**Background**

A specialist maker of small automation equipment sells through dealers to workshops, laboratories and training centres. Their customers pick small round parts from a bench and set them down upright elsewhere. They need a bench-sized, four-axis robot arm of the palletizing kind, supplied with a gripper. The dealers install and repair it.

**Goals**

- Reach 460 mm from the waist axis to the tool axis, with 5 kg at the tool flange, tool included.
- Keep the tool axis vertical in every position.
- Grip round work of 20 to 24 mm diameter and up to 1 kg, and keep hold of it when power fails.
- Bring the fingertips down to the bench top over a ring at least 80 mm wide, and lift them 250 mm from anywhere in that ring.
- Turn the waist through at least 300°, with half a turn in 3 s. Turn the tool through at least 300°.
- Hold the loaded arm up when power fails, and know the arm's position at switch-on.
- Let a dealer replace wearing parts with hand tools.

**Constraints**

- 300 arms a year. This is a premium product: cost matters, but after precision and service.
- Tool flange to ISO 9409-1-31.5-4-M5.
- The bench has four M8 bolts on a 140 mm square round the waist axis, and two 6 mm dowels, at 72, 54 mm and −72, −54 mm from it.
- At most 480 mm wide, measured square to the arm, and at most 20 kg.
- 24 V DC, 25 A at most. Drivers and supply sit in a separate cabinet.
- The cabinet's cables plug into the part that stands still, and none may fit another's socket.
- Dry indoor use behind a fence.

# The design

## What 5 kg at 460 mm asks

**1. Link lengths.** Lower arm and forearm are 200 mm each, and the tool axis stands 80 mm beyond the wrist. Straight links would give 480 mm, but a linkage that drives the forearm by a tail in line with it is near its dead centre there. I stop at 145° between the links: 2 × 200 × sin 72.5° + 80 = 461 mm.

**2. Torques.** The lower arm works from 10 to 120° above horizontal, the forearm from 80° down to 20° up.
- Shoulder: about 7.5 kg at the elbow, (7.5 × 0.197 + 1.7 × 0.1) × 9.81 ≈ 16 N m.
- Forearm: 5 × 9.81 × 0.2 ≈ 10 N m, about 13 with its own weight.
- Levelling: 50 N × 0.08 m = 4 N m.

## Keeping the tool upright and the weight low

**3. Rods, not a pitch motor.** A motor at the wrist would have to hold 4 N m and need a brake and a cable. Each 0.5 kg there adds 1 N m to both arm axes. Instead, a rod from an ear on the turret holds a bell crank on the elbow at a constant attitude, and a second rod passes that attitude to the wrist. The levers are 90 and 54 mm. The price is more pivots.

**4. Forearm motor at the shoulder.** Motor and reducer weigh about 2.35 kg. On the elbow they would add 4.6 N m to the shoulder. An 80 mm crank and a rod do the work from below.

**5. Lever angles.** No loop comes nearer than 27° to its dead centre. The drive loop's worst is 32°, so its rod carries at most 13 / (0.08 × sin 32°) ≈ 307 N.

**6. A bowed drive rod.** Near full reach its pivot line passes 80 × sin 142° = 49 mm from the shoulder axis. A straight rod, 22 mm wide, would come within 38 mm and hit the cheek, whose crown has a 46 mm radius. The rod therefore bows out by 55 mm. Bending is 307 × 55 / 807 = 21 MPa, and about 130 MPa at the reducer's peak of 82 N m. The eyes have only 1.5 mm beside each 19 mm bearing: 307 / 30 ≈ 10 MPa on average, and 64 at that peak. The higher stress at the bore is still to be worked out.

**7. Load on the centre plane.** Tool, wrist bracket and lower arm share one plane, so the payload's line falls within 0.5 mm of the middle of the elbow bearings. These are two 7904 angular contact bearings, back to back on a hollow steel shaft. The lower arm hangs on the far reducer's crossed rollers alone, 40 mm off that plane. The payload itself tips them with only 2 N m, but the drive rod runs 99 mm from them, and its force adds up to 307 × 0.099 ≈ 30 N m. On the elbow bearings the same force has a lever of 59 mm, or 18 N m. At the reducer's peak the two become about 191 and 114 N m. These must be compared with the bearings' ratings, and the crank motor's current limited if they are too high.

## Drives

| Axis | Needed | Motor and reducer | Rated / peak |
|---|---|---|---|
| Waist | 6 N m: 2 kg m² to 90°/s in 0.5 s | 0.9 N m, belt 2:1, strain wave 50:1 | 25 / 56 N m |
| Shoulder | 16 N m | 1.2 N m, 100:1, brake | 40 / 82 N m |
| Forearm | 13 N m | the same | 40 / 82 N m |
| Tool | 0.4 N m: 5 kg at 50 mm radius, to 180°/s in 0.1 s | 0.1 N m, 50:1 | 3 / 3.3 N m |

**8. Motors.** At 70% efficiency the shoulder asks 16 / (100 × 0.7) = 0.23 N m of its motor. All four are closed-loop steppers with absolute encoders. Waist and tool turn about vertical axes, where gravity does no work, so they have no brakes.

**9. Stops.** Urethane pads catch lower arm and forearm 1° past their ranges above, and limit the angle between them to 29 and 148°. A steel dog and a rocking lever stop the waist against urethane blocks.

## Four cables through a turning waist

**10. Waist motor beside the axis.** A motor in line would block the reducer's 21 mm bore, which the cables need. The belt lets it stand in a box on the base.

**11. A spiral in the foot.** Twisting in the 118 mm tube would give 170° / 0.118 m = 1,440° a metre, against the cable's 360. A slip ring would have to pass every phase, brake and sensor line. I lace the cables into an upright band, 1.1 m long, that winds like a clock spring between a 63 mm drum and a 158 mm wall. It takes 195° each way by bending alone.

**12. Upward.** Two cables leave through windows in the cheeks to the shoulder motors. Two loop behind the lower arm, pass the elbow shaft's 12 mm bore and run in the forearm's pocket to the wrist. Five panel sockets on the base are each coded differently.

## A grip that outlasts the power

**13. A scroll, as in a lathe chuck.** Air would need a hose through the waist, and plain gears could run back. A 2.4 mm lead rises at 3.5° at most and holds from a friction of 0.061. Greased steel gives about 0.1, which must be tested. A 3.6 mm lead would rise at 5.5° and need 0.097, almost all of that. The finer lead asks less torque but half as many turns again, and its teeth and walls are thinner.

**14. Force and stroke.** Three fingers at 50 N hold 150 × 0.15 = 22 N by friction, against 10 N of work. Scroll and teeth ask 0.23 N m. Tipping presses each jaw on its ways with up to 150 N at both ends, so friction adds 30 N a jaw and raises that to 0.23 × 80 / 50 ≈ 0.37, against 0.75 rated. With the jaws nearly shut, the rated torque puts 0.75 / (3 × (0.00038 + 0.1 × 0.0071)) ≈ 230 N on each tooth. That bends the 1.2 mm teeth with 230 × 1.4 / 1.7 ≈ 190 MPa, little for hardened steel. Spread over 3 mm, it bends the scroll's 1.1 mm walls with 230 × 1.2 / 0.6 ≈ 460 MPa, and their tempered steel yields at 750. But every grip repeats most of that load at the groove's sharp inner corners, so the walls' fatigue strength has yet to be calculated, and a root radius added if it falls short. Each jaw moves 4.5 mm, which takes work from 17.6 to 26.6 mm.

## How the pieces are made

At 300 a year I cut most pieces from stock and avoid moulds.
- **Lower arm, forearm, cheeks, crank, rods, wrist bracket, foot, head, and the other aluminium plates and blocks:** milled 6061-T6. The links' deep pockets have 6 mm corners for a stout cutter.
- **Base body:** 6063 extrusion, sawn and milled. Its screw ports and ribs run the full length.
- **Turntable, adapters, retainers, tool flange:** turned 6061-T6, then drilled or milled.
- **Pivot pins and bearing spacers:** turned stainless 303, with the spacers' faces ground.
- **Elbow shaft, scroll, stop lever:** turned or milled 42CrMo4, bought quenched and tempered. **Jaws and fingers:** milled and turned 420, hardened. **Cable tube and cable cover:** acetal, turned and milled.
- **Flat covers and jaw plate:** laser-cut. **Cable drum:** printed PA12.
- **Bought:** motors, reducers, belt drive, eighteen ball bearings, seals, plugs, buffers and screws.

## Assembly and service

1. Press the dowels into crank, arm spacer, turntable and tool flange on an anvil, so none of that force reaches the reducers' rollers.
2. Build each shoulder drive on its cheek. Add the crank to the near one; add lower arm, forearm, bell crank and lower rod to the far one.
3. Join waist reducer, turntable, floor and cheeks, and set this turret into the base.
4. Fit the pulley with its belt, raise the motor into the slack belt, and tension it.
5. Add drive rod, wrist, upper rod and tool drive.
6. Thread the cables, fit drum and foot, lay in the spiral and close the cover.
7. Fit the gripper, which goes onto its adapter one way only.

## Check against the brief

- **Reach:** met, 461 mm.
- **5 kg:** met on torque; sag, and the tipping load on the far reducer's rollers and the elbow bearings, to be worked out and tested.
- **Vertical tool:** met by geometry; play in the pivots to be tested.
- **Work of 20 to 24 mm, 1 kg:** met by calculation; holding without power to be tested in grease.
- **Bench ring and lift:** met. The fingertips touch the bench from 299 to 405 mm out, a 106 mm ring, and rise at least 315 mm.
- **Turning:** met, 340° at the waist and 360° at the tool.
- **Half turn in 3 s:** 2.5 s by calculation. To be tested, because the motor must still pull at 1,500 rpm.
- **Holding the arm:** the brakes need about 0.16 N m at the shaft; to be tested.
- **Position at switch-on:** met for waist, shoulder and forearm; to be confirmed for the tool, whose encoder must also count turns. The gripper still homes, by opening fully, which would drop work held through a power failure. The controller must therefore wait until someone confirms that the work is supported.
- **Hand-tool repair:** met for fingers and belt; to be tested for bearings, pressed seals and cables. The belt encircles the cables, so changing it means taking off foot, drum, cable anchor, four sockets and the waist motor, and cutting a tie.
- **Flange and bench:** met, with four M5 on a 31.5 mm circle and a 40 mm rim; four 9 mm holes on the 140 mm square, and 6 mm dowel holes at 72, 54 and −72, −54 mm.
- **Width:** met, 418 mm over the motors.
- **Mass:** estimated at 14 kg, though a sum by groups gives 16. Under 20 either way; to be weighed.
- **Current:** met, 3 × 3.8 + 1.5 + 0.5 + 0.5 for brakes + 2 for control = 15.9 A.
- **Sockets:** met, by coding: their second keys stand at 60, 100, 140, 200 and 280°.
- **Cost:** not costed. The many milled pieces are the main risk, and need quotes first.

One hazard and one trade-off remain. The waist can coast after a stop until friction or its buffer halts it, and the loaded arm can strike someone who steps in. So a lock for the fence door is sold with the arm, and the dealer fits it. Like the cabinet, it isn't in the model yet. A spring holds it shut and only power opens it, through a safety timer in the cabinet, once the motors have been off for the longest stopping time. That time must be measured before release. A handle inside and a key outside open the door when power stays off. The lock draws nothing while the motors run, so the 15.9 A stand. The supplied gripper carries 1 kg, far less than the flange.

design.py (build123d, millimetres) builds the pieces and their assembly, and ends with product, the parts list, where each made piece names the folder of its shop programs. Its other words: bodies: what moves as one, the first standing still; joins: how the copies of a body hold; joints: a tree, each at 0 in the pose drawn; loops: pins that close a linkage; couples: gears, screws, belts and cables; cables: drawn only; order: each copy with the way it comes from, and how far; show: about six seconds of the product at work; stands: false if it is held, hung or bolted down; mounted: what a wall, door or bench holds; bends: pressed aside as the other moves; yearly: how many are made in a year; spec: the ratings, loads, sizes and flows of such a product; drives: what moves each axis; tools: tool points with their payload; unit: two parts of one bought reducer or screw; tolerances: datums, sizes and fits that matter, by piece. Part 1 of 5:

FILE: design.py
"""Four-axis parallel-link robot arm, 460 mm reach and 5 kg at the tool flange, with a three-finger gripper for work up to 1 kg."""

import math
from functools import cache

from build123d import *


# ---- Linkage. Angles rise from +x; the near side is -y.
SHOULDER_Z = 260  # above the mounting face
ARM_LENGTH = 200  # lower arm, forearm and all three rods
CRANK_LENGTH = 80  # crank and forearm tail
EAR_LEVER = 90  # short side of the lower levelling loop
POST_LEVER = 54  # short side of the upper levelling loop
TOOL_OFFSET = 80  # wrist pivot to tool axis
ARM_ANGLE = 54
FOREARM_ANGLE = -30
CRANK_ANGLE = 147
EAR_ANGLE = 147
POST_ANGLE = 64
TAIL_ANGLE = CRANK_ANGLE - FOREARM_ANGLE
GAP = 2  # between links that pass each other
EDGE = 1  # chamfer on outer edges
LEAD = 0.5  # lead-in on seats and pilots
BREAK, SMALL_HOLE = 0.3, 6.1  # chamfer on the mouths of pockets, and of holes over this size
SLIP = 0.03  # off the diameter of a pilot
DOWEL_FIT = 0.02  # a dowel's hole is reamed so much under where it is pressed in, and over where it slips in

# ---- Metric screws: pitch, tap drill, clearance hole, counterbore, head, key
PITCH = {2.5: 0.45, 3: 0.5, 4: 0.7, 5: 0.8, 6: 1}
CORE = {2.5: 2.05, 3: 2.5, 4: 3.3, 5: 4.2, 6: 5}
CLEAR = {2.5: 2.9, 3: 3.4, 4: 4.5, 5: 5.5, 6: 6.6}
SINK = {2.5: 5, 3: 6.2, 4: 7.5, 5: 9.5, 6: 11}
HEAD = {2.5: 4.5, 3: 5.5, 4: 7, 5: 8.5, 6: 10}
KEY = {2.5: 2, 3: 2.5, 4: 3, 5: 4, 6: 5}
FLUSH_HEAD, FLUSH_KEY = {3: 6.72, 6: 13.44}, {3: 2, 6: 4}  # ISO 10642
TIGHT_SINK = 6  # counterbore for M3 where room is short
ZERO_HOLE = 4.01  # 4 H7: a gauge pin through such holes sets the zero of an axis

# ---- Ball bearings: bore, outside, width, flange
ELBOW_BEARING = (20, 37, 9, 0)  # 7904, a pair back to back
WRIST_BEARING = (12, 28, 8, 0)  # 6001
BELL_BEARING = (17, 26, 5, 28)  # F6803
ROD_BEARING = (10, 19, 5, 21)  # F6800
FLANGE_T, RING_EDGE = 1.1, 0.25

# ---- Base
BASE_R = 70
BASE_FLAT = 64  # flat for the sockets
BOX_HALF, BOX_END, BOX_R = 54, 87, 9  # box over the waist motor
PAD_HALF, PAD_END = 30, 81  # raised pad on the box
BASE_FILLET = 7.5
BASE_WALL = 2.5
PORT_R, PORT_CIRCLE = 6.5, 126  # screw ports of the body
DOWEL_PORT_R, DOWEL_PORT_CIRCLE = 4, 131  # ribs that take the dowels to foot and head
FOOT_PLAN, FOOT_Y, FOOT_CORNER, FOOT_FLANGE, FOOT_T = (166, 172), -3, 13, 8, 33
HEAD_T, HEAD_BOX_T, HEAD_DECK, HEAD_SEAT = 28, 17, 12, 10
FOOT_BOLT, FOOT_HOLES, FOOT_DOWEL, FOOT_DOWELS = 9, 140, 6, [(72, 54), (-72, -54)]  # for M8 bolts and dowels in the bench
FOOT_ROOM, FOOT_SKIN = 110, 2.5  # pocket under the waist drive
HEAD_BAYS, HEAD_BAY_R, HEAD_BAY_WIDTH, HEAD_BAY_DEPTH = [(-17, 47), (60, 60)], 59, 15, 24  # start and sweep of the pockets underneath
HEAD_Z = SHOULDER_Z - 121
BODY_LENGTH = HEAD_Z - FOOT_T
SOCKETS = [(13.5, 68), (13.5, 16), (13.5, 42), (-13.5, 16), (-13.5, 42)]  # y and height on the body
SOCKET_CODES = {"Waist": 60, "Roll": 100, "Crank": 140, "Grip": 200, "Shoulder": 280}  # from the main key to the coding key
SOCKET_THREAD, SOCKET_FLATS, SOCKET_PLAY = 16, 15, 0.3
BELT_WINDOW, BELT_WINDOW_Z = (58, 22), HEAD_Z - 15  # to see and pluck the belt
BELT_COVER, BELT_COVER_T, BELT_COVER_Z, BELT_COVER_HOLES = (78, 40), 2, HEAD_Z - 9, (70, 28)
COVER_RIB, COVER_THREAD = (13, 6), 7  # thickens the wall for the cover's screws
VENT, VENT_Y, VENT_Z = (30, 7), -56, HEAD_Z - 38  # also the spanner's way to the motor plate's bolts
ANCHOR_X, ANCHOR_Z, ANCHOR_R, ANCHOR_T = 53, 22, 11.5, 8  # on the body: holds the four cables that turn with the waist
ANCHOR_BACK, ANCHOR_TAB, ANCHOR_H, ANCHOR_SCREWS = 13.5, 5, 32, (16, 27)  # from its bore

# ---- Cable spiral in the foot
# The four cables of the arm are laced into an upright band, 1.1 m long, that lies round the waist's axis like a clock spring. From wound on the
# drum to spread on the wall it takes 390 degrees, 195 to each side of the waist's mid-range. It only bends, at 5.5 diameters or more.
SPIRAL_ROOM, SPIRAL_ROOM_H = 158, 27
SPIRAL_END, SPIRAL_WRAP, SPIRAL_PITCH = -90, 1215, 6.5  # where it leaves the room; its angle and its innermost pitch with the waist at 0
FOOT_WINDOW = [(0, -80), (33, -80), (38, -70), (51, -70), (51, -42), (30, -42), (0, -68)]  # the cables rise through it beside the motor
FOOT_COVER_D, FOOT_COVER_T, FOOT_COVER_PLAY, FOOT_COVER_EAR, FOOT_COVER_CIRCLE = 160, 2, 0.2, 11, 171
DRUM_R, DRUM_WALL, DRUM_PLAY, DRUM_NECK_R, DRUM_CONE, DRUM_GATE = 31.5, 1.5, 0.5, 19, 12, 60  # the waist's belt passes over the drum
NOSE_R, NOSE_SWEEP, TIE_ANGLE = 17, 92, -78  # the band leaves the drum round a nose, to which it is tied
TIE_W, TIE_T, TIE_HEAD = 3.6, 1.2, (4.6, 6.2, 6.4)
DRUM_COLLAR, DRUM_COLLAR_WALL, DRUM_FIT, DRUM_BARB = 16, 1.4, 0.3, 0.6  # its slit collar snaps into a groove of the cable tube
DRUM_RAMP = 1  # under the barbs, so that a hand pulls the drum off again
TUBE_GROOVE, TUBE_NOTCH, TUBE_PIN, TUBE_PIN_R = 3, 5, 2.5, 13  # a pin in the turntable and a key in the notch turn tube and drum
SPIRAL_Z, DRUM_ANGLE = FOOT_COVER_T + FOOT_COVER_PLAY, (SPIRAL_END - SPIRAL_WRAP) % 360
TIED_Z = SPIRAL_Z + DRUM_PLAY + TIE_T

# ---- Waist stop: a dog on the turntable meets a lever, which rocks 6 mm against a buffer in the head
STOP_R, STOP_W, STOP_T, STOP_H = 61.5, 12, 10, 12
STOP_ANGLE = 8.5  # from the lever's middle to the dog as they meet
STOP_DOG_D, STOP_DOG_DEPTH = 8, 11
STOP_PIN, STOP_PIN_LENGTH, STOP_PIN_Z, STOP_PIN_PLAY, STOP_SWING = 6, 40, 5.5, 0.03, 12
BUFFER, BUFFER_Z, BUFFER_SQUEEZE = (12, 16, 14), 20, 0.2
STOP_ROOM, STOP_ROOM_DEPTH, STOP_SLOT = 22, 17, (21, 10.2)

# ---- Waist drive
WAIST_FLANGE, WAIST_ROOM, WAIST_BODY, WAIST_CIRCLE = 95, 97, 74, 84
WAIST_OUT_D, WAIST_OUT_Z, WAIST_OUT_CIRCLE = 62, 19, 46
WAIST_IN_D, WAIST_IN_Z, WAIST_IN_CIRCLE, WAIST_BORE = 34, -31.5, 27.5, 21
DIAMOND_SHANK, DIAMOND_SHANK_H = 5, 6  # the diamond pin's shank is trapped in a blind hole, under the reducer's flange
DIAMOND_D, DIAMOND_H, DIAMOND_LAND, DIAMOND_FLANK = 3.98, 4, 1, 30  # its head, the two lands, and the slope of the flats
WAIST_RATIO = 50
WAIST_Z = HEAD_Z + HEAD_DECK
BELT_PITCH, BELT_TEETH, BELT_WIDTH, BELT_CENTRES = 3, 71, 9, 51.22  # HTD 213-3M-9
BIG_TEETH, SMALL_TEETH = 48, 24
PULLEY_T, PULLEY_FLANGE_T, PULLEY_RECESS, PULLEY_HUB = 12.7, 1.2, 4.7, 6
PULLEY_Z = WAIST_Z + WAIST_IN_Z + PULLEY_RECESS - PULLEY_T
PULLEY_RISE = 0.5  # the motor's pulley stands so much higher, so that its set screw bears wholly on the shaft's flat
POST_LENGTH, POST_FLATS, POST_THREAD, MOTOR_PLATE_T, BELT_TRAVEL = 30, 7, 8, 6, 3
MOTOR_POSTS = [(x, y) for x in (-40, 40) for y in (9, -11)]  # from the motor's axis
PLATE_HALF, PLATE_FRONT, JACK_DEPTH = 31, 30, 9  # the motor plate, the edge that the tension screw draws, and its thread
BELT_SLACK = 9  # the motor comes in so much nearer the axis: its pulley enters the slack belt, and its plate passes over the heads of its screws
PLATE_KEYHOLE, PLATE_RELIEF = 8.6, 18  # room for those heads, and for the screws of the big pulley
MOTOR_PLATE_Z = HEAD_Z - POST_LENGTH - MOTOR_PLATE_T
TUBE_D, TUBE_BORE, TUBE_LENGTH, TUBE_FLANGE, TUBE_FLANGE_T, TUBE_SEAT = 19.5, 16.5, 118, 32, 3, 20

# ---- Turret
TABLE_D, TABLE_T, TABLE_RECESS, TABLE_CIRCLE, TABLE_DOWELS = 110, 12, 2, 72, 94
TABLE_Z = WAIST_Z + WAIST_OUT_Z - TABLE_RECESS
TABLE_BAY_D, TABLE_BAY_DEPTH, TABLE_BAY_CIRCLE = 22, 8, 82  # pockets under the floor
FLOOR_X, FLOOR_Y, FLOOR_T, FLOOR_BULGE, FLOOR_HOLE = 94, 144, 12, 57, 28
FLOOR_BAY_CIRCLE = 60  # like pockets in the floor's underside
FLOOR_Z = TABLE_Z + TABLE_T
CHEEK_Y, CHEEK_T, CHEEK_R = 46, 24, 46  # inner face, thickness, half width
CHEEK_FOOT = SHOULDER_Z - FLOOR_Z - FLOOR_T
WINDOW_HALF, WINDOW_H, WINDOW_R = 19, 18, 10
# Turning the waist brings each cheek screw over the base's flat, where a key reaches it from below
CHEEK_SCREWS = [(side * x, z) for side in (-1, 1) for x, z in ((40.5, 10.5), (24.5, 19.5))]  # across, and from the inner face
CHEEK_DOWELS, CHEEK_DOWEL_H = [(x, 6) for x in (-28, 28)], 3
CHEEK_CLAMP_HOLE = (-30, -54)
EAR_R = 14
EAR_BAY, EAR_BAY_DEPTH = [(52, -23), (80, -14), (80, 14), (52, 23)], 14  # pocket in the outer face, along the ear
WAIST_ZERO = 42  # the gauge pin stands so far off both axes of floor and head, with the waist at mid-range

# ---- Shoulder drives; z runs outward from the cheek's inner face
GEAR_FLANGE, GEAR_FLANGE_T, GEAR_BODY, GEAR_END, GEAR_CIRCLE = 93, 12, 72, 27.9, 82
GEAR_OUT_D, GEAR_OUT_Z, GEAR_OUT_CIRCLE, GEAR_PILOT = 54, -15.5, 42, 1.5
GEAR_PIN_DEPTH, GEAR_PIN_IN = 4, 3.5  # the output's pin hole, and how far its link's dowel slips in; at waist and roll too
GEAR_CAM_Z, GEAR_CAM_T, GEAR_CAM_BORE = 27.5, 7, 16.6
GEAR_RING_Z, SHOULDER_RATIO = 20.4, 100
O_RING_BORE, MOTOR_RING_BORE, O_RING_CORD = 63, 42, 1.5  # seal the adapter to the reducer and to the motor
GROOVE_WIDTH, GROOVE_DEPTH = 2, 1.15  # squeezes the cord by 23%
ADAPTER_D, ADAPTER_T, ADAPTER_RECESS = 95, 21, 4
MOTOR_Z = CHEEK_T + ADAPTER_T
ADAPTER_ROOM, ADAPTER_ROOM_H, ADAPTER_PILOT_H, ADAPTER_HOLE = 56, 10, 2, 18
SEAL_D, SEAL_W, SEAL_SEAT = 22, 7, 7.3  # shaft seal DIN 3760 A 10 x 22 x 7
ADAPTER_SINK, SLOT_SPREAD, SLOT_WIDTH = 4.5, 9, 8
HUB_FLANGE, HUB_FLANGE_T, HUB_D, HUB_WEB = 26, 3, 16, 2.5  # the wave generator's own keyed hub
OLDHAM_T, OLDHAM_TONGUE, OLDHAM_TONGUE_H = 2.5, 4, 1.5  # lets the wave generator centre itself in the gear

# ---- 60 mm motors; z runs back from the mounting face
MOTOR_SIZE, MOTOR_CORNER, MOTOR_HOLES, MOTOR_PILOT = 60, 9.5, 50, 36
MOTOR_SHAFT, MOTOR_SHAFT_LENGTH, MOTOR_FLAT = 10, 24, 4.5
MOTOR_SEAT, HUB_BORE = MOTOR_PILOT + 0.1, MOTOR_SHAFT + 0.01
SHAFT_KEY, SHAFT_KEY_LENGTH, SHAFT_KEY_Z, KEYWAY_SHAFT, KEYWAY_HUB = 3, 10, -18, 1.8, 1.4  # DIN 6885 A, on the braked motors
SHAFT_THREAD = 10  # depth of the M4 thread in the end of their shafts
MOTOR_CAP, MOTOR_STACK, MOTOR_BEVEL = 6, 37, 3
BRAKED_LENGTH = 118
PLAIN_LENGTH = 68
PLUG_W, PLUG_L, PLUG_H, PLUG_BOSS, PLUG_BACK, PLUG_NOSE = 30, 28, 17, 3, 2, 8
LATCH_T, LATCH_BARB, LATCH_CATCH = 0.5, 0.4, 1.5

# ---- Links
ARM_R, ARM_T = 47, 40
ARM_POCKET_AT, ARM_POCKET_LENGTH, ARM_POCKET_WIDTH, ARM_POCKET_DEPTH = 110, 84, 68, 29
ARM_FOOT_D, ARM_FOOT_WEB, ARM_PILOT = 53, 12, 30
ARM_WALL, ARM_BOSS_R, ARM_SPINE, ARM_WAIST, POCKET_R = 4, 30.5, 10, 60, 6  # what the pockets in the far face leave
ARM_BACK_CLIP, ARM_FACE_CLIP, ARM_CLIP_ANGLE, ARM_CLIP_THREAD = 62, (115, 14), -40, 6.6  # cable clips on its back and far face
ARM_EYE_Z, ARM_EYE_DEPTH = 32, 10  # thread for a lifting eye at the tip
SPACER_D, SPACER_T, SPACER_SPIGOT = 60, 12, 3
ARM_ZERO = (65, 24)  # one gauge pin passes crank, lower arm and ear
ZERO_ARM_ANGLE, ZERO_CRANK_ANGLE = 115, 147  # as they then stand
LIP, LIP_WIDTH, RETAINER_T = 3, 2, 4  # the two ends of a bearing bore
RETAINER_RIM, RETAINER_SCREWS = 9.5, 5  # outside the bore's radius
RETAINER_NOSE, RETAINER_PLAY = 0.6, 0.2  # its nose follows the outer ring into the bore
FOREARM_R, FOREARM_T, TAIL_R = 34, 30, 14
FOREARM_WALL, FOREARM_SKIN, FOREARM_POCKET, WRIST_BOSS_R = 4, 6, 32, 13
TAIL_POCKET = [(-32, -23), (-32, 24), (-68, 15.5), (-68, -9)]
FOREARM_HOLES = [(u, v) for u in (91, 141) for v in (-15, 15)]
FOREARM_EDGE_HOLE = (43, -26)
ELBOW_PILOT, ELBOW_CIRCLE, ELBOW_SINK = 35, 46, 4.5
ELBOW_FLANGE, ELBOW_FLANGE_T, ELBOW_ROOM, ELBOW_RECESS = 54, 8, 55, 12
ELBOW_BORE, ELBOW_WELL, ELBOW_WELL_DEPTH = 12, 28, 17
ELBOW_THREAD, ELBOW_THREAD_LENGTH, ELBOW_RELIEF = 17, 9, 2  # M17 x 1
ELBOW_NUT, ELBOW_NUT_SLOT, BELL_SHOULDER = (28, 8.7), (4, 2), 19.8  # its nut, and what bears on the inner rings under it
CAP_T, CAP_SUNK = 5, 1
CABLE_WAY, CABLE_WAY_ANGLE, CABLE_WAY_LENGTH, CABLE_WAY_DEPTH = 12, 22.5, 44, 23
PLATE_T = 10  # crank, bell crank and rods
CRANK_HUB_R, CRANK_END_R, CRANK_BOSS_R, CRANK_HOLE = 31, 15, 12, 22
BELL_HUB_R, BELL_LOBE_R = 22, 15
BELL_BAY, BELL_BAY_DEPTH = [(-12, 21), (30, 16), (64, 41), (62, 54), (-10, 54)], 6  # pocket in its far face
ROD_WIDTH, ROD_KNEE, ROD_BOW, ROD_CLAMP_HOLE = 22, 50, 55, 18
PIN_PILOT, PIN_SEAT, PIN_HEAD, PIN_HEIGHT, PIN_SINK = 2.7, 3, 14, 24, 4.5
PIN_SCREW, PIN_THREAD, PIN_BUSH, BUSH_FIT = 5, 12, 12.5, 0.04  # the pin stands in a bush that is pressed into its link
PAIR_PLAY = 0.3  # between a plate and the flanges of its two bearings, so that the clamping force passes no ball
RIM_T, RIM_STEP, RIM_PLAY = 1.4, 0.4, 0.3  # a rim centres each inner spacer until its pin comes
WRIST_PIN_HEAD, WRIST_PIN_HEIGHT, WRIST_PIN_KEY = 16, 12, 5
WRIST_PIN_SOCKET, WRIST_PIN_THREAD = 6, 14
END_CAP_D, END_CAP_T = 17, 3
END_WASHER = (6.1, 11.8, 1.6)  # DIN 127 B: bore, outside, thickness
BRACKET_R, POST_BACK, POST_FRONT, POST_TOP, POST_BOSS_R = 31, 3, 36, 61.5, 9.5
BRACKET_BAY_R, BRACKET_BAY_WIDTH, BRACKET_BAY_SWEEP, BRACKET_BAY_DEPTH = 23, 9, 86, 24  # three pockets behind the forearm's end
DECK_TOP, DECK_T, DECK_HALF = -9, 12, 20  # the bracket's seat for the roll drive
POST_HOLES = [(y, z) for y in (-14.5, 14.5) for z in (35, 47)]
POST_HOLE_DEPTH, DECK_HOLES, TIE_SLOT, TIE_SLOT_DEPTH = 5, 12, (41, -25, 13, 5.5), 6
CLIP_BUNDLE, CLIP_W, CLIP_T, CLIP_ARM = 10, 10, 1.2, 13  # squeezes the two wrist cables, side by side, by 0.6
BRACKET_CLIP, FLOOR_CLIP = (36, -14), (-45, -10)

# ---- Padded stops of shoulder and crank, just past the controller's limits
STOP_PAD = (12, 4, 10)  # along the radius, thick, along the axis
ARM_STOPS = (9, 121)  # the lower arm's angles as the lobes of its spacer meet the block on the far reducer
BLOCK_RADII, BLOCK_HALF, BLOCK_T, BLOCK_CIRCLE, BLOCK_SINK = (32.5, 46.5), 26, 12, 80, 5.5
CRANK_LIMITS = (96, 198)  # the crank's angles as its own lobes meet the block on the near reducer: forearm 81 down and 21 up
LOBE_R, LOBE_SWEEP, LOBE_FILLET = 46, 22, 3.2
CRANK_STOPS = (26, 145)  # the crank's angles to the lower arm as its lug meets the ends of the track there
LUG_RADII, LUG_HALF, LUG_H, TRACK_R, TRACK_DEPTH, STOP_FILLET = (28, 41), 20, 12.5, 44, 12.5, 3

# ---- Roll drive; z runs up from its seat
ROLL_FLANGE, ROLL_FLANGE_T, ROLL_HOLES, ROLL_SINK_D, ROLL_SINK, ROLL_BODY = 40, 14, 33, 5.8, 2, 32
ROLL_OUT_D, ROLL_OUT_Z, ROLL_OUT_CIRCLE, ROLL_RATIO = 22, -14.5, 14, 50
ROLL_PIN = 2.5  # pressed into the tool flange, which it clocks on the output
SMALL_MOTOR, ROLL_STACK, ROLL_SENSOR = 28, (21.5, 38), (51, 68)
SMALL_PLUG, SMALL_PLUG_LEAD = (6.5, 11, 7.5), 4.3  # the angled plug of the roll motor, and the height of its cable
TOOL_SOCKET, TOOL_SOCKET_THREAD, TOOL_SOCKET_FLATS = (31, 17, -7), 10, 9.4  # M8 socket for the tool, on a holder behind the deck
TOOL_PLUG_D, TOOL_PLUG_BEND, TOOL_PLUG_ARM = 11, 23, 24  # the angled plug leads away from the roll's axis
HOLDER_W, HOLDER_FOOT, HOLDER_T, HOLDER_R, HOLDER_THREAD = 32, 3.4, 3, 8, 5.5  # its holder

# ---- Tool flange to ISO 9409-1-31.5-4-M5, and gripper; z runs up from the flange's face
TOOL_D, TOOL_T, TOOL_CIRCLE, TOOL_RECESS, TOOL_PILOT = 45, 11, 31.5, 20, 1.5
TOOL_RECESS_H = 7.3  # takes the heads of the flange's screws, and leaves 4.3 for the tool's spigot
TOOL_RIM, TOOL_RIM_H, TOOL_PIN, TOOL_PIN_HOLE = 40, 6, 5, 5.01  # 40 h8 and 5 H7
TOOL_HOLE, TOOL_FLAT = 6, 21  # a gauge on the flat and the deck's side sets the roll's zero
MOUNT_T, MOUNT_RIM_H, MOUNT_H, MOUNT_SINK, MOUNT_SCREW_Z, MOUNT_THREAD = 2, 5.7, 8.5, 5.2, -5.8, 6.2  # the gripper's adapter
GRIPPER_SIZE, GRIPPER_R, GRIPPER_H, GRIPPER_PANEL, PANEL_DEPTH = 46, 6, 53, 24, 0.8
PANEL_GROOVE, PANEL_GROOVE_DEPTH = 1.5, 1.4
GRIPPER_ROOM, GRIPPER_SCREWS, GRIPPER_SINK, SPIGOT_PLAY = 39, 37, 3, 0.06
ROOM_CORNERS = (14.5, 12.5, 14.5, 14.5)  # the odd corner lets adapter and base in one way only
GRIPPER_PLATE_T, GRIPPER_SPIGOT, NECK_D, NECK_H, JAW_PLATE_T, GUIDE_T = 6, 2, 42, 11, 1.5, 7.5
CHAMBER_D, CHAMBER_H, CHAMBER_ROOF, GUIDE_CIRCLE, GUIDE_DOWEL = 31, 4.5, 3, 36, 2.5
GRIP_GEAR_D, GRIP_GEAR_LENGTH, GRIP_MOTOR_D, GRIP_MOTOR_LENGTH = 22, 36, 32, 53.5  # three planetary stages under a flat motor
GRIP_MOTOR_CIRCLE, GRIP_MOTOR_PILOT, GRIP_WELL, GRIP_SOCKET = 17, 10, 23, (19, 23.5)
GRIP_SHAFT, GRIP_FLAT, GRIP_PLAY, GRIP_SHAFT_HOLE = 6, 2.5, 0.1, 7  # the cam floats on the flatted shaft
CAM_D, CAM_T, SCROLL_LEAD, SCROLL_DEPTH, GRIP_RANGE = 30.5, 4.3, 2.4, 2.2, (-120, 555)
JAW_R, SCROLL_R = 11, 10.8  # where the jaws stand, and the second jaw's tooth
TOOTH_T, TOOTH_LENGTH, TOOTH_TOP, TOOTH_FILLET = 1.2, 7, 3.6, 0.3  # the crescent that each jaw has in the scroll
PLINTH, PLINTH_X, PLINTH_TOP, PLINTH_PLAY = (4, 8), -0.5, 1.2, 0.25  # carries the tooth through the jaw plate
JAW_ANGLES, JAW_WING, JAW_WING_T, JAW_STEM, JAW_ENDS, JAW_H, JAW_PLAY = (60, 180, 300), 12, 3.5, 7, (-3.6, 11), 12.5, 0.1
JAW_NOSE, JAW_EDGE = (-5.8, 2), 0.3  # the wings' pointed inner end, and their chamfer
STEM_ENDS, JAW_VENT, JAW_VENT_Z = (-2.5, 9), 2, -6.5  # a small hole in the stem's end vents the finger's thread
FINGER_D, FINGER_LENGTH, FINGER_OFFSET = 6, 24, 4.5
FINGER_STUD, FINGER_RELIEF, FINGER_KEY = 6, 1.5, 3
COVER_W, COVER_H, COVER_T, COVER_Z, COVER_SCREWS = 22, 32, 6, -36, 14
COVER_WAY, COVER_SLOT, COVER_ROOF = 7, 18, 2.4  # the roof traps the grip motor's plug, and takes a pull on the lead
BOOT_D, BOOT_TIP, BOOT_END, BOOT_HOLE = 6, 4.8, 19, 6.2  # that plug's bend relief
NECK_Z = -GRIPPER_H - GRIPPER_PLATE_T - NECK_H
GUIDE_Z, GRIP_MOTOR_Z = NECK_Z - JAW_PLATE_T, NECK_Z + CHAMBER_H + CHAMBER_ROOF
GRIP_PLUG_Z = GRIP_MOTOR_Z + GRIP_SOCKET[1]

# ---- Cables
MOTOR_CABLE, WRIST_CABLE, TOOL_CABLE = 6, 5.3, 4
BAND = (MOTOR_CABLE, MOTOR_CABLE, WRIST_CABLE, WRIST_CABLE)  # the spiral from below: crank, shoulder, roll and grip
WAYS = [(3, -3.3), (3, 3.3), (-3.4, -3), (-3.4, 3)]  # where they lie in the waist's bore
LINER_D, LINER_LENGTH, LINER_FLANGE, LINER_FLANGE_T = 13, 6, 17, 1  # guards the mouth of the elbow shaft

UP = (Align.CENTER, Align.CENTER, Align.MIN)
DOWN = (Align.CENTER, Align.CENTER, Align.MAX)


def polar(radius, angle):
    return radius * math.cos(math.radians(angle)), radius * math.sin(math.radians(angle))


def ring(diameter, count, start=0):
    return [polar(diameter / 2, start + 360 * k / count) for k in range(count)]


def square(pitch):
    return [(x * pitch / 2, y * pitch / 2) for x, y in ((1, 1), (-1, 1), (-1, -1), (1, -1))]


# ---- Hole patterns that two pieces share
BASE_PORTS = [polar(PORT_CIRCLE / 2, 45), polar(PORT_CIRCLE / 2, 135), *((x * (BOX_HALF - BOX_R), BOX_R - BOX_END) for x in (-1, 1))]
BASE_DOWELS, FOOT_COVER_SCREWS = ring(DOWEL_PORT_CIRCLE, 2, 150), ring(FOOT_COVER_CIRCLE, 4, 45)
BELT_COVER_SCREWS = [(x * BELT_COVER_HOLES[0], y * BELT_COVER_HOLES[1]) for x, y in square(1)]
WAIST_SCREWS, WAIST_DOWEL = ring(WAIST_CIRCLE, 8, 22.5), (0, WAIST_CIRCLE / 2)
TABLE_SCREWS, TABLE_DOWEL = ring(WAIST_OUT_CIRCLE, 8, 22.5), (WAIST_OUT_CIRCLE / 2, 0)
FLOOR_SCREWS, FLOOR_DOWELS = ring(TABLE_CIRCLE, 6), ring(TABLE_DOWELS, 2, 90)
LEG_SCREWS = [(x, side * (CHEEK_Y + z)) for side in (-1, 1) for x, z in CHEEK_SCREWS]
LEG_DOWELS = [(x, side * (CHEEK_Y + z)) for side in (-1, 1) for x, z in CHEEK_DOWELS]
GEAR_SCREWS = ring(GEAR_CIRCLE, 4, 30) + ring(GEAR_CIRCLE, 4, 60)
SLOT_ANGLE = math.degrees(math.atan(SLOT_SPREAD / GEAR_CIRCLE))
ADAPTER_SCREWS = ring(math.hypot(GEAR_CIRCLE, SLOT_SPREAD), 4, SLOT_ANGLE) + ring(math.hypot(GEAR_CIRCLE, SLOT_SPREAD), 4, -SLOT_ANGLE)
ADAPTER_HOLES = ring(GEAR_CIRCLE, 4, 18) + ring(GEAR_CIRCLE, 4, -18)
OUTPUT_SCREWS, OUTPUT_DOWEL = ring(GEAR_OUT_CIRCLE, 8, 22.5), (GEAR_OUT_CIRCLE / 2, 0)
BLOCK_SCREWS = [polar(BLOCK_CIRCLE / 2, angle) for angle in (-10, 10)]
ELBOW_SCREWS = ring(ELBOW_CIRCLE, 8)
ROLL_SCREWS, TOOL_SCREWS, TOOL_DOWEL = ring(ROLL_OUT_CIRCLE, 4), ring(TOOL_CIRCLE, 4, 45), (0, -TOOL_CIRCLE / 2)
ROLL_DOWEL = polar(ROLL_OUT_CIRCLE / 2, 135)
DECK_SCREWS = [(TOOL_OFFSET + x, DECK_TOP - DECK_T / 2) for x in (-DECK_HOLES, DECK_HOLES)]
GUIDE_SCREWS, GUIDE_DOWELS = ring(GUIDE_CIRCLE, 3), [polar(GUIDE_CIRCLE / 2, 22), polar(GUIDE_CIRCLE / 2, 218)]
GRIP_MOTOR_SCREWS = ring(GRIP_MOTOR_CIRCLE, 3, 60)

# ---- Stacks along the pivots; the retainers' noses and the play of the flanged pairs take up the tolerance of the bearings' widths
ROD_WASHER_T = GAP - FLANGE_T
PAIR_SPACER_T = PLATE_T + PAIR_PLAY - 2 * (ROD_BEARING[2] - FLANGE_T)
PAIR_END = GAP + PLATE_T + PAIR_PLAY + FLANGE_T  # outer face of a flanged pair, from the link that carries it
BORE_LENGTH = ARM_T - LIP - RETAINER_T
COLLAR_T = RETAINER_T + ROD_WASHER_T
FACE_Y = ARM_T / 2 + GAP + FOREARM_T  # the forearm's outer face, and the crank's boss
BELL_Y = ARM_T / 2 + GAP + PLATE_T  # the bell crank's outer face, and the bracket's boss
NUT_Y = ARM_T / 2 + PAIR_END + PAIR_SPACER_T
SHAFT_END_Y = NUT_Y + 10
ELBOW_PILOT_LENGTH = FOREARM_T - ELBOW_RECESS - CAP_SUNK - CAP_T


def retainer_room(bearing):
    return bearing[1] + 2 * RETAINER_RIM + 0.5


def retainer_screws(bearing, x=0):
    return [(x + u, v) for u, v in ring(bearing[1] + 2 * RETAINER_SCREWS, 4, 45)]


def zero_hole(angle):
    """Where the gauge pin passes a link that stands at an angle."""
    return polar(math.hypot(*ARM_ZERO), ZERO_ARM_ANGLE + math.degrees(math.atan2(*ARM_ZERO[::-1])) - angle)


def scroll_radius(angle):
    return SCROLL_R + SCROLL_LEAD * (angle - JAW_ANGLES[1]) / 360


# ---- Sketches and hole features
def half_section(points, *balls):
    """Radius and height of a round piece's corners; balls are rows of (radius, height, diameter)."""
    with BuildSketch(Plane.XZ) as sketch:
        with BuildLine():
            Polyline(*points, close=True)
        make_face()
        for r, z, d in balls:
            with Locations((r, z)):
                Circle(d / 2)
    return sketch.sketch


def outline(corners, z=0):
    """A polygon of (x, y) or (x, y, radius) corners."""
    with BuildSketch(Plane.XY.offset(z)) as sketch:
        with BuildLine():
            Polyline(*[corner[:2] for corner in corners], close=True)
        make_face()
        for x, y, r in (corner for corner in corners if len(corner) > 2):
            fillet(sketch.vertices().sort_by_distance((x, y, 0))[0], r)
    return sketch.sketch


def wrapped(circles, z=0):
    """The outline that a band takes round circles of (x, y, radius), anticlockwise; a negative radius is a hollow."""
    tangents = []
    for (x1, y1, r1), (x2, y2, r2) in zip(circles, circles[1:] + circles[:1]):
        normal = math.atan2(y2 - y1, x2 - x1) - math.acos((r1 - r2) / math.hypot(x2 - x1, y2 - y1))
        tangents.append([(x + r * math.cos(normal), y + r * math.sin(normal)) for x, y, r in ((x1, y1, r1), (x2, y2, r2))])
    with BuildSketch(Plane.XY.offset(z)) as sketch:
        with BuildLine():
            for (a, b), (c, _) in zip(tangents, tangents[1:] + tangents[:1]):
                Line(a, b)
                if math.dist(b, c) > 1e-6:
                    TangentArc(b, c, tangent=Vector(b) - Vector(a))
        make_face()
    return sketch.sketch


def sector(radius, start, end):
    with BuildSketch() as sketch:
        with BuildLine():
            arc = CenterArc((0, 0), radius, start, end - start)
            Polyline(arc @ 1, (0, 0), arc @ 0)
        make_face()
    return sketch.sketch


def lug_plan(radii, half):
    """Part of a ring that, with a pad on each flank, fills an angle of half to each side of x."""
    apex, (x, y) = STOP_PAD[1] / math.sin(math.radians(half)), polar(radii[1], half)
    with BuildSketch() as plan:
        Circle(radii[1])
        Circle(radii[0], mode=Mode.SUBTRACT)
        Polygon((apex, 0), (apex + x, -y), (apex + x, y), align=None, mode=Mode.INTERSECT)
    return plan.sketch


def lobed(hub, block, stops):
    """A hub with two lobes, which meet the pads of the block at an angle as their link stands at its stops."""
    rear, front = block - BLOCK_HALF - stops[1], block + BLOCK_HALF - stops[0]
    flanks = (rear - LOBE_SWEEP, rear, front, front + LOBE_SWEEP)
    with BuildSketch() as plan:
        add([hub, sector(LOBE_R, *flanks[:2]), sector(LOBE_R, *flanks[2:])])
        fillet([plan.vertices().sort_by_distance((*polar(BLOCK_RADII[0], angle), 0))[0] for angle in flanks], LOBE_FILLET)
    return plan.sketch


def socket_hole(thread, flats):
    """Two flats keep a panel socket from turning."""
    with BuildSketch() as hole:
        Circle((thread + SOCKET_PLAY) / 2)
        Rectangle(flats + SOCKET_PLAY, 2 * thread, mode=Mode.INTERSECT)
        fillet(hole.vertices(), 3.2)
    return hole.sketch


def top(points, z):
    return [Pos(x, y, z) for x, y in points]


def under(points, z):
    return [Pos(x, y, z) * Rot(180, 0, 0) for x, y in points]


def radial(angle, radius, z):
    return Pos(*polar(radius, angle), z) * Rot(0, 0, angle) * Rot(0, 90, 0)


# Holes that enter from a side
STOP_DOG = radial(0, TABLE_D / 2, TABLE_T / 2)
ARM_EYE = Pos(ARM_LENGTH, 0) * radial(0, ARM_R, ARM_EYE_Z)
ARM_BACK_CLIP_AT = Pos(ARM_BACK_CLIP, 0) * radial(90, ARM_R, ARM_T / 2 - FLOOR_CLIP[1]) * Rot(0, 0, -90)
POST_HOLES_AT = [Pos(POST_FRONT, z, ARM_T / 2 + y) * Rot(0, 90, 0) for y, z in POST_HOLES]
STOP_PIN_AT = radial(-90, BOX_END, STOP_PIN_Z)
JACK_AT = radial(-90, PLATE_FRONT, MOTOR_PLATE_T / 2)
JAW_VENT_AT = radial(0, STEM_ENDS[1], JAW_VENT_Z)
SHAFT_KEY_AT = radial(0, MOTOR_SHAFT / 2 - KEYWAY_SHAFT, SHAFT_KEY_Z)
ROLL_SOCKET_AT = radial(0, SMALL_MOTOR / 2, (ROLL_STACK[1] + ROLL_SENSOR[0]) / 2) * Rot(0, 0, 90)
GRIP_SOCKET_AT = radial(0, *GRIP_SOCKET) * Rot(0, 0, -90)
TIE_AT = Pos(DRUM_R - NOSE_R, 0) * Rot(0, 0, TIE_ANGLE) * Pos(NOSE_R + (MOTOR_CABLE - DRUM_WALL) / 2, 0, TIED_Z + sum(BAND) / 2)
BELT_COVER_AT = Pos(0, -BOX_END, BELT_COVER_Z) * Rot(90, 0, 0)
BELT_COVER_SCREWS_AT = [BELT_COVER_AT * Pos(x, y) for x, y in BELT_COVER_SCREWS]
HEAD_COVER_HOLES = [Pos(0, 0, -HEAD_Z) * at for at in BELT_COVER_SCREWS_AT[:2]]
ANCHOR_HOLES = [Pos(0, y) * radial(0, ANCHOR_BACK, ANCHOR_T / 2) for y in ANCHOR_SCREWS]
BODY_ANCHOR_HOLES = [radial(0, BASE_R, ANCHOR_Z + y) for y in ANCHOR_SCREWS]
HOLDER_HOLES = [Pos(0, DECK_T / 2) * radial(0, DECK_HALF + HOLDER_FOOT, z) for z in (-DECK_HOLES, DECK_HOLES)]


def mount_screws(size=GRIPPER_SIZE, panel=PANEL_DEPTH):
    """On three faces of a square: the screws that hold the gripper on its adapter."""
    return [Rot(0, 0, angle) * Pos(0, y) * radial(0, size / 2 - sunk, MOUNT_SCREW_Z)
            for angle, y, sunk in ((0, -4, 0), (0, 4, 0), (90, 0, panel), (180, 0, 0))]


def drilled(d, depth):
    Cylinder(d / 2, depth, align=DOWN, mode=Mode.SUBTRACT)


def tapped(m, depth):
    drilled(m, depth)
    drilled(CORE[m], depth + 2 * PITCH[m])


def reamed(d, depth):
    drilled(d, depth)
    drilled(round(0.96 * d, 1), depth + 0.8)


def jig_reamed(d, depth):
    """Reamed down to the point of its drill."""
    drilled(d, depth)
    with Locations((0, 0, -depth)):
        Cone(0, 0.48 * d, 0.29 * d, align=DOWN, mode=Mode.SUBTRACT)


def counterbored(m, sink, depth):
    drilled(SINK[m], sink)
    drilled(CLEAR[m], depth)


def countersunk(depth, m=3):
    drilled(CLEAR[m], depth)
    Cone(0.5, FLUSH_HEAD[m] / 2, FLUSH_HEAD[m] / 2 - 0.5, align=DOWN, mode=Mode.SUBTRACT)


def seat(d, depth):
    """A bore with its lead-in."""
    drilled(d, depth)
    Cone(d / 2, d / 2 + LEAD, LEAD, align=DOWN, mode=Mode.SUBTRACT)


def pin_seat(depth=PIN_THREAD):
    drilled(PIN_BUSH, PIN_SEAT)
    tapped(PIN_SCREW, depth)


def bearing_bore(bearing):
    drilled(retainer_room(bearing), RETAINER_T)
    drilled(bearing[1], ARM_T - LIP)
    drilled(bearing[1] - 2 * LIP_WIDTH, ARM_T)


def rims(builder, *heights):
    """The outer edges of the largest face at each height."""
    level = [max((f for f in builder.faces().filter_by(Plane.XY) if abs(f.center().Z - z) < 1e-6), key=lambda f: f.area) for z in heights]
    return [edge for face in level for edge in face.outer_wire().edges()]


def mouths(builder, *heights):
    """The edges that are still square round the faces at each height, and round their pockets and large holes."""
    walls = {edge: face.bounding_box() for face in builder.faces() if abs(face.normal_at().Z) < 1e-6 for edge in face.edges()}
    level = [(face, z) for face in builder.faces().filter_by(Plane.XY) for z in heights if abs(face.center().Z - z) < 1e-6]
    return [edge for face, z in level for loop in face.wires() if loop.length > math.pi * SMALL_HOLE for edge in loop.edges()
            if edge in walls and abs((walls[edge].max if face.normal_at().Z > 0 else walls[edge].min).Z - z) < 0.01]


def sleeve(bore, outside, length, edge=0.2):
    with BuildPart() as part:
        Cylinder(outside / 2, length, align=UP)
        chamfer(part.edges().filter_by(GeomType.CIRCLE), edge)
        Hole(bore / 2)
    return part.part


def inner_spacer(bearing, outside, room, length):
    """Lies between two inner rings, in a bore of the size room."""
    b, r, rim = (bearing[0] + 0.1) / 2, outside / 2, (room - RIM_PLAY) / 2
    with BuildPart() as part:
        revolve(half_section([(b, 0), (r, 0), (r, RIM_STEP), (rim, RIM_STEP), (rim, RIM_STEP + RIM_T), (r, RIM_STEP + RIM_T), (r, length),
                              (b, length)]), Axis.Z)
    return part.part


# ---- Base
def keyhole(radius, half, end, corner):
    with BuildSketch() as plan:
        Circle(radius)
        with Locations((0, -end / 2)):
            RectangleRounded(2 * half, end, corner)
        fillet([v for v in plan.vertices() if abs(abs(v.X) - half) < 1e-6 and abs(math.hypot(v.X, v.Y) - radius) < 1e-6], BASE_FILLET)
    return plan.sketch


def base_plan(half, end, corner):
    with BuildSketch() as plan:
        add(keyhole(BASE_R, half, end, corner))
        with Locations((-BASE_FLAT - BASE_R, 0)):
            Rectangle(2 * BASE_R, 2 * BASE_R, mode=Mode.SUBTRACT)
    return plan.sketch


def foot_cover_plan(play):
    with BuildSketch() as plan:
        Circle(FOOT_COVER_D / 2 + play)
        for screw in FOOT_COVER_SCREWS[:2]:
            SlotCenterPoint((0, 0), screw, FOOT_COVER_EAR + 2 * play)
    return plan.sketch


def make_base_foot():
    """A flanged cup, open below, round the cables' spiral."""
    with BuildPart() as foot:
        with BuildSketch():
            with Locations((0, FOOT_Y)):
                RectangleRounded(*FOOT_PLAN, FOOT_CORNER)
        extrude(amount=FOOT_FLANGE)
        chamfer(rims(foot, 0, FOOT_FLANGE), LEAD)
        extrude(keyhole(SPIRAL_ROOM / 2 + BASE_WALL, BOX_HALF, BOX_END, BOX_R), FOOT_T)
        chamfer(rims(foot, FOOT_T), LEAD)
        extrude(foot_cover_plan(FOOT_COVER_PLAY), SPIRAL_Z, mode=Mode.SUBTRACT)
        with Locations(*under([(0, 0)], 0)):
            drilled(SPIRAL_ROOM, SPIRAL_ROOM_H)
        with Locations((0, 0, FOOT_T)):
            drilled(FOOT_ROOM, FOOT_T - SPIRAL_ROOM_H - FOOT_SKIN)
        with Locations((0, 0, SPIRAL_ROOM_H + FOOT_SKIN)):  # steadies the drum
            seat(2 * (DRUM_R + DRUM_PLAY), FOOT_SKIN)
        extrude(outline([(*corner, 4) for corner in FOOT_WINDOW], SPIRAL_ROOM_H), FOOT_T, mode=Mode.SUBTRACT)
        with Locations(*under(BASE_PORTS[:2], SPIRAL_ROOM_H)):
            countersunk(FOOT_T, 6)
        with Locations(*under(BASE_PORTS[2:], 0)):
            counterbored(6, SPIRAL_ROOM_H, FOOT_T)
        with Locations(*top(square(FOOT_HOLES), FOOT_FLANGE)):
            seat(FOOT_BOLT, FOOT_FLANGE)
        with Locations(*FOOT_DOWELS):
            Hole(FOOT_DOWEL / 2)
        with Locations(*FOOT_COVER_SCREWS):
            Hole(3 / 2)
        with Locations(*BASE_DOWELS):
            Hole((4 + DOWEL_FIT) / 2)
    return foot.part


def make_foot_cover():
    """Closes the foot; the spiral slides on it."""
    with BuildPart() as cover:
        extrude(foot_cover_plan(0), FOOT_COVER_T)
        with Locations(*under(FOOT_COVER_SCREWS, 0)):
            countersunk(FOOT_COVER_T)
    return cover.part


def make_cable_drum():
    """z = 0 is the mounting face. The cables come down its neck, and lie on it anticlockwise from +x."""
    r, neck, wall, bore = DRUM_R, DRUM_NECK_R, DRUM_WALL, (TUBE_D + DRUM_FIT) / 2
    low, high, end, collar = SPIRAL_Z + DRUM_PLAY, FOOT_T - DRUM_PLAY, FLOOR_Z - TUBE_LENGTH, bore + DRUM_COLLAR_WALL
    catch = end + DRUM_COLLAR - TUBE_GROOVE
    with BuildPart() as drum:
        revolve(half_section([(r - wall, low), (r, low), (r, high), (neck, high), (neck, end - DRUM_CONE), (collar, end), (collar, end + DRUM_COLLAR),
                              (bore, end + DRUM_COLLAR), (bore - DRUM_BARB, catch + DRUM_RAMP), (bore, catch), (bore, end),
                              (TUBE_BORE / 2 + LEAD, end), (neck - wall, end - DRUM_CONE - 1), (neck - wall, high - LEAD),
                              (neck - LEAD, high - wall), (r - wall, high - wall)]), Axis.Z)
        with BuildSketch():  # gate
            add(sector(2 * r, -DRUM_GATE, 0))
            Circle(r - wall, mode=Mode.SUBTRACT)
        extrude(amount=high, mode=Mode.SUBTRACT)
        with BuildSketch(Plane.XY.offset(low)):  # nose
            with Locations((r - NOSE_R, 0)):
                add(sector(NOSE_R, -NOSE_SWEEP, 0))
                Circle(NOSE_R - wall, mode=Mode.SUBTRACT)
        extrude(amount=high - low)
        with Locations(*(TIE_AT * Pos(0, 0, side * (sum(BAND) / 2 + TIE_T)) for side in (-1, 1))):
            Box(MOTOR_CABLE + 2 * wall, TIE_W + 1, 2 * TIE_T, mode=Mode.SUBTRACT)
        with Locations((TUBE_BORE / 2 + LEAD, 0, end)):  # key
            Box(wall, TUBE_NOTCH - DRUM_FIT, TUBE_NOTCH - 1, align=(Align.MIN, Align.CENTER, Align.MIN))
        with BuildSketch(Plane.XY.offset(end + TUBE_NOTCH)):
            with PolarLocations(bore, 6):
                Rectangle(3 * wall, wall)
        extrude(amount=DRUM_COLLAR, mode=Mode.SUBTRACT)
    return drum.part


def body_section():
    with BuildSketch() as section:
        add(base_plan(BOX_HALF, BOX_END, BOX_R))
        offset(amount=-BASE_WALL, mode=Mode.SUBTRACT)
        with Locations(*[(side * (BOX_HALF - BOX_R - COVER_RIB[0] / 2), COVER_RIB[1] / 2 - BOX_END) for side in (-1, 1)]):
            Rectangle(*COVER_RIB)
        with Locations((ANCHOR_X + ANCHOR_BACK + 1, 0)):  # flat for the cable anchor
            Rectangle(2, 2 * ANCHOR_T)
        with Locations(*BASE_DOWELS):
            Circle(DOWEL_PORT_R)
        with Locations(*BASE_PORTS):
            Circle(PORT_R)
            Circle(CORE[6] / 2, mode=Mode.SUBTRACT)
    return section.sketch

def make_base_body():
    with BuildPart() as body:
        extrude(body_section(), BODY_LENGTH)
        chamfer(rims(body, 0, BODY_LENGTH), BREAK)
        with Locations(*top(BASE_PORTS, BODY_LENGTH), *under(BASE_PORTS, 0)):
            drilled(6, 15)
        with Locations(*top(BASE_DOWELS, BODY_LENGTH), *under(BASE_DOWELS, 0)):
            reamed(4 - DOWEL_FIT, 6)
        for y, z in SOCKETS:
            extrude(Pos(-BASE_FLAT, y, z) * Rot(0, -90, 0) * socket_hole(SOCKET_THREAD, SOCKET_FLATS), -2 * BASE_WALL, mode=Mode.SUBTRACT)
        with BuildSketch(Plane.XZ.offset(BOX_END)):
            with Locations((0, BELT_WINDOW_Z - FOOT_T)):
                RectangleRounded(*BELT_WINDOW, 4)
        extrude(amount=-BASE_WALL, mode=Mode.SUBTRACT)
        chamfer(body.edges(Select.LAST).group_by(Axis.Y)[0], BREAK)
        with BuildSketch(Plane.YZ):
            with Locations((VENT_Y, VENT_Z - FOOT_T)):
                SlotOverall(*VENT)
        extrude(amount=BASE_R, both=True, mode=Mode.SUBTRACT)
        chamfer([edge for edge in body.edges(Select.LAST)
                 if all(abs(v.X) > BOX_HALF - BREAK and abs(FOOT_T + v.Z - VENT_Z) < VENT[1] for v in edge.vertices())], BREAK)
        with Locations(*[Pos(0, 0, -FOOT_T) * at for at in BELT_COVER_SCREWS_AT[2:]]):
            drilled(3, COVER_RIB[1])
        with Locations(radial(-90, BOX_END, MOTOR_PLATE_Z + MOTOR_PLATE_T / 2 - FOOT_T)):
            drilled(CLEAR[3], BASE_WALL)
        with Locations(*BODY_ANCHOR_HOLES):
            countersunk(2 * BASE_WALL)
    return body.part


def make_base_head():
    with BuildPart() as head:
        extrude(base_plan(BOX_HALF, BOX_END, BOX_R), HEAD_BOX_T)
        chamfer(rims(head, HEAD_BOX_T), BREAK)
        extrude(base_plan(PAD_HALF, PAD_END, 3), HEAD_T)
        chamfer(rims(head, HEAD_T), LEAD)
        with Locations((0, 0, HEAD_T)):
            drilled(WAIST_ROOM, HEAD_T - HEAD_DECK)
        with Locations((0, 0, HEAD_DECK)):
            seat(WAIST_BODY, HEAD_DECK)
        with Locations(*top(WAIST_SCREWS, HEAD_DECK)):
            drilled(CLEAR[4], HEAD_DECK)
        with Locations(*top(BASE_PORTS, HEAD_T)):
            counterbored(6, HEAD_T - HEAD_SEAT, HEAD_T)
        with BuildSketch(Plane.XY.offset(HEAD_T)):  # room for the stop's lever and buffers
            with Locations((0, -STOP_R)):
                RectangleRounded(STOP_W + 2 * (BUFFER[0] - BUFFER_SQUEEZE), STOP_ROOM, STOP_FILLET)
        extrude(amount=-STOP_ROOM_DEPTH, mode=Mode.SUBTRACT)
        with BuildSketch():
            with Locations((0, -STOP_R)):
                RectangleRounded(*STOP_SLOT, STOP_FILLET)
        extrude(amount=HEAD_T, mode=Mode.SUBTRACT)
        with Locations(STOP_PIN_AT):
            jig_reamed(STOP_PIN - DOWEL_FIT, STOP_PIN_LENGTH + LEAD)
        with Locations(*HEAD_COVER_HOLES):
            tapped(3, COVER_THREAD)
        with Locations(*top([WAIST_DOWEL], HEAD_DECK)):
            reamed(DIAMOND_SHANK - DOWEL_FIT, DIAMOND_SHANK_H)
        with Locations(*under(BASE_DOWELS, 0)):
            reamed(4 + DOWEL_FIT, 5)
        with Locations((-WAIST_ZERO, -WAIST_ZERO, HEAD_T)):
            reamed(ZERO_HOLE, 8)
        with Locations(*under([(x, y - BELT_CENTRES) for x, y in MOTOR_POSTS], 0)):
            tapped(4, 10.5)
        with BuildSketch():
            for start, sweep in HEAD_BAYS:
                with BuildLine(mode=Mode.PRIVATE) as path:
                    CenterArc((0, 0), HEAD_BAY_R, start, sweep)
                SlotArc(path.edge(), HEAD_BAY_WIDTH)
        extrude(amount=HEAD_BAY_DEPTH, mode=Mode.SUBTRACT)
        chamfer(rims(head, 0) + mouths(head, HEAD_BOX_T, HEAD_T), BREAK)
    return head.part


def make_stop_lever():
    """z = 0 is its pin. The flanks of its nose lie along the dog."""
    low, nose, slope = LEAD - STOP_PIN_Z, HEAD_T - STOP_PIN_Z, math.radians(STOP_ANGLE)
    flank = [((STOP_R - y) * math.tan(slope) - STOP_DOG_D / 2 / math.cos(slope), y) for y in (-STOP_T / 2, STOP_T / 2)]
    with BuildPart() as lever:
        with Locations((0, 0, low)):
            Box(STOP_W, STOP_T, nose - low, align=UP)
        extrude(outline([*((x, y, 1) for x, y in flank), *((-x, y, 1) for x, y in flank[::-1])], nose), STOP_H)
        with Locations(radial(-90, STOP_T / 2, 0)):
            drilled(STOP_PIN + STOP_PIN_PLAY, STOP_T)
    return lever.part


def make_belt_cover():
    with BuildPart() as cover:
        with BuildSketch():
            RectangleRounded(*BELT_COVER, 3)
        extrude(amount=BELT_COVER_T)
        with Locations(*BELT_COVER_SCREWS):
            Hole(CLEAR[3] / 2)
    return cover.part


def make_motor_plate():
    half = [(PLATE_HALF, -PLATE_FRONT, 3), (PLATE_HALF, -18, 6), (48, -18, 5), (48, 15, 5), (PLATE_HALF, 22, 6), (PLATE_HALF, PLATE_FRONT, 3)]
    with BuildPart() as plate:
        extrude(outline([*half, *((-c[0], *c[1:]) for c in half[::-1])]), MOTOR_PLATE_T)
        Hole(MOTOR_SEAT / 2)
        with Locations(*square(MOTOR_HOLES)):
            Hole(4 / 2)
        with BuildSketch():
            with Locations(*MOTOR_POSTS):
                SlotCenterPoint((0, (BELT_TRAVEL / 2 - BELT_SLACK) / 2), (0, BELT_TRAVEL / 2), CLEAR[4])
                with Locations((0, -BELT_SLACK)):
                    Circle(PLATE_KEYHOLE / 2)
            with Locations((0, BELT_CENTRES - BELT_SLACK)):
                Circle(PLATE_RELIEF)
        extrude(amount=MOTOR_PLATE_T, mode=Mode.SUBTRACT)
        with Locations(JACK_AT):
            tapped(3, JACK_DEPTH)
    return plate.part


def make_cable_anchor():
    """x toward the wall, y up, z along the cables."""
    tab = ANCHOR_BACK - ANCHOR_TAB
    with BuildPart() as anchor:
        extrude(outline([(ANCHOR_BACK, -ANCHOR_R), (ANCHOR_BACK, ANCHOR_H), (tab, ANCHOR_H, 2), (tab, ANCHOR_R, 3.2), (-ANCHOR_R, ANCHOR_R, 11),
                         (-ANCHOR_R, -ANCHOR_R, 11)]), ANCHOR_T)
        chamfer(rims(anchor, 0, ANCHOR_T), EDGE)
        with Locations((0, 0, ANCHOR_T)):
            seat(TUBE_BORE, ANCHOR_T)
        with Locations(*ANCHOR_HOLES):
            drilled(3, ANCHOR_TAB)
    return anchor.part


def make_cable_tube():
    r, b, grip = TUBE_D / 2, TUBE_BORE / 2, (TUBE_SEAT + 0.08) / 2
    with BuildPart() as tube:
        revolve(half_section([(b + 1.5, 0), (TUBE_FLANGE / 2, 0), (TUBE_FLANGE / 2, -TUBE_FLANGE_T), (grip, -TUBE_FLANGE_T), (grip, -9), (r, -10),
                              (r, 0.3 - TUBE_LENGTH), (r - 0.3, -TUBE_LENGTH), (b + 0.8, -TUBE_LENGTH), (b, 0.8 - TUBE_LENGTH), (b, -1.5)]), Axis.Z)
        with BuildSketch(Plane.XY.offset(DRUM_COLLAR - TUBE_LENGTH)):
            Circle(TUBE_D)
            Circle(r - DRUM_BARB, mode=Mode.SUBTRACT)
        extrude(amount=-TUBE_GROOVE, mode=Mode.SUBTRACT)
        with Locations((r, 0, -TUBE_LENGTH)):
            Box(r, TUBE_NOTCH, TUBE_NOTCH, align=UP, mode=Mode.SUBTRACT)
        with Locations((TUBE_PIN_R, 0)):
            drilled(TUBE_PIN, TUBE_FLANGE_T)
    return tube.part


# ---- Turret
def make_turntable():
    with BuildPart() as table:
        Cylinder(TABLE_D / 2, TABLE_T, align=UP)
        chamfer(table.edges().filter_by(GeomType.CIRCLE), LEAD)
        with Locations(*under([(0, 0)], 0)):
            seat(WAIST_OUT_D, TABLE_RECESS)
        with Locations((0, 0, TABLE_T)):
            drilled(TUBE_FLANGE + 0.4, TUBE_FLANGE_T)
        with Locations((0, 0, TABLE_T - TUBE_FLANGE_T)):
            seat(TUBE_SEAT, TABLE_T)
        with Locations(*top(TABLE_SCREWS, TABLE_T)):
            counterbored(4, 4.5, TABLE_T)
        with Locations(TABLE_DOWEL):
            Hole((4 - DOWEL_FIT) / 2)
        with Locations(polar(TUBE_PIN_R, DRUM_ANGLE)):
            Hole((TUBE_PIN - DOWEL_FIT) / 2)
        with Locations(*FLOOR_SCREWS):
            Hole(5 / 2)
        with Locations(*FLOOR_DOWELS):
            Hole((5 - DOWEL_FIT) / 2)
        with Locations(*top(ring(TABLE_BAY_CIRCLE, 2, 30) + ring(TABLE_BAY_CIRCLE, 2, -30), TABLE_T)):
            drilled(TABLE_BAY_D, TABLE_BAY_DEPTH)
        with Locations(STOP_DOG):
            jig_reamed(STOP_DOG_D - DOWEL_FIT, STOP_DOG_DEPTH)
    return table.part


def make_turret_floor():
    with BuildPart() as floor:
        with BuildSketch() as plan:
            RectangleRounded(FLOOR_X, FLOOR_Y, 2)
            Circle(FLOOR_BULGE)
            fillet([v for v in plan.vertices() if abs(math.hypot(v.X, v.Y) - FLOOR_BULGE) < 1e-6 and abs(v.Y) > 1], 15)
        extrude(amount=FLOOR_T)
        chamfer(rims(floor, 0, FLOOR_T), LEAD)
        with Locations((0, 0, FLOOR_T)):
            seat(FLOOR_HOLE, FLOOR_T)
        with Locations(*top(FLOOR_SCREWS, FLOOR_T)):
            counterbored(5, 5.5, FLOOR_T)
        with Locations(*under(LEG_SCREWS, 0)):
            counterbored(5, 5.5, FLOOR_T)
        with Locations(*FLOOR_DOWELS):
            Hole((5 + DOWEL_FIT) / 2)
        with Locations(*LEG_DOWELS):
            Hole((5 - DOWEL_FIT) / 2)
        with Locations((-WAIST_ZERO, WAIST_ZERO)):
            Hole(ZERO_HOLE / 2)
        with Locations(*under(ring(FLOOR_BAY_CIRCLE, 6, 30), 0)):
            drilled(TABLE_BAY_D, TABLE_BAY_DEPTH)
        with Locations(*top([FLOOR_CLIP], FLOOR_T)):
            tapped(4, 7)
    return floor.part


def cheek(ear):
    """x across, y up, z outward from the inner face."""
    crown = [(CHEEK_R + 8, -8, -8), (*ear, EAR_R)] if ear else []
    with BuildPart() as part:
        extrude(wrapped([(CHEEK_R, -CHEEK_FOOT, 0), *crown, (0, 0, CHEEK_R), (-CHEEK_R, -CHEEK_FOOT, 0)]), CHEEK_T)
        with BuildSketch():
            with Locations((0, -CHEEK_FOOT)):
                RectangleRounded(2 * WINDOW_HALF, 2 * WINDOW_H, WINDOW_R)
        extrude(amount=CHEEK_T, mode=Mode.SUBTRACT)
        chamfer(rims(part, 0, CHEEK_T), LEAD)
        with Locations(*under([(0, 0)], 0)):
            seat(GEAR_BODY, CHEEK_T)
        with Locations(*GEAR_SCREWS):
            Hole(CLEAR[4] / 2)
        with Locations(*top(ADAPTER_SCREWS, CHEEK_T)):
            tapped(4, 10)
        with Locations(*top([CHEEK_CLAMP_HOLE], CHEEK_T)):
            tapped(3, 4)
        with Locations(*[Pos(x, -CHEEK_FOOT, z) * Rot(90, 0, 0) for x, z in CHEEK_SCREWS]):
            tapped(5, 11)
        with Locations(*[Pos(x, -CHEEK_FOOT, z) * Rot(90, 0, 0) for x, z in CHEEK_DOWELS]):
            reamed(5 + DOWEL_FIT, 7)
        if ear:
            with Locations(*under([ear], 0)):
                pin_seat()
            bay = Rot(0, 0, 180 - EAR_ANGLE) * outline([(*corner, POCKET_R) for corner in EAR_BAY], CHEEK_T)
            extrude(bay, -EAR_BAY_DEPTH, mode=Mode.SUBTRACT)
            x, y = zero_hole(0)
            with Locations((-x, y)):
                Hole(ZERO_HOLE / 2)
    return part.part


def make_near_cheek():
    return cheek(None)


def make_far_cheek():
    return cheek(polar(EAR_LEVER, 180 - EAR_ANGLE))
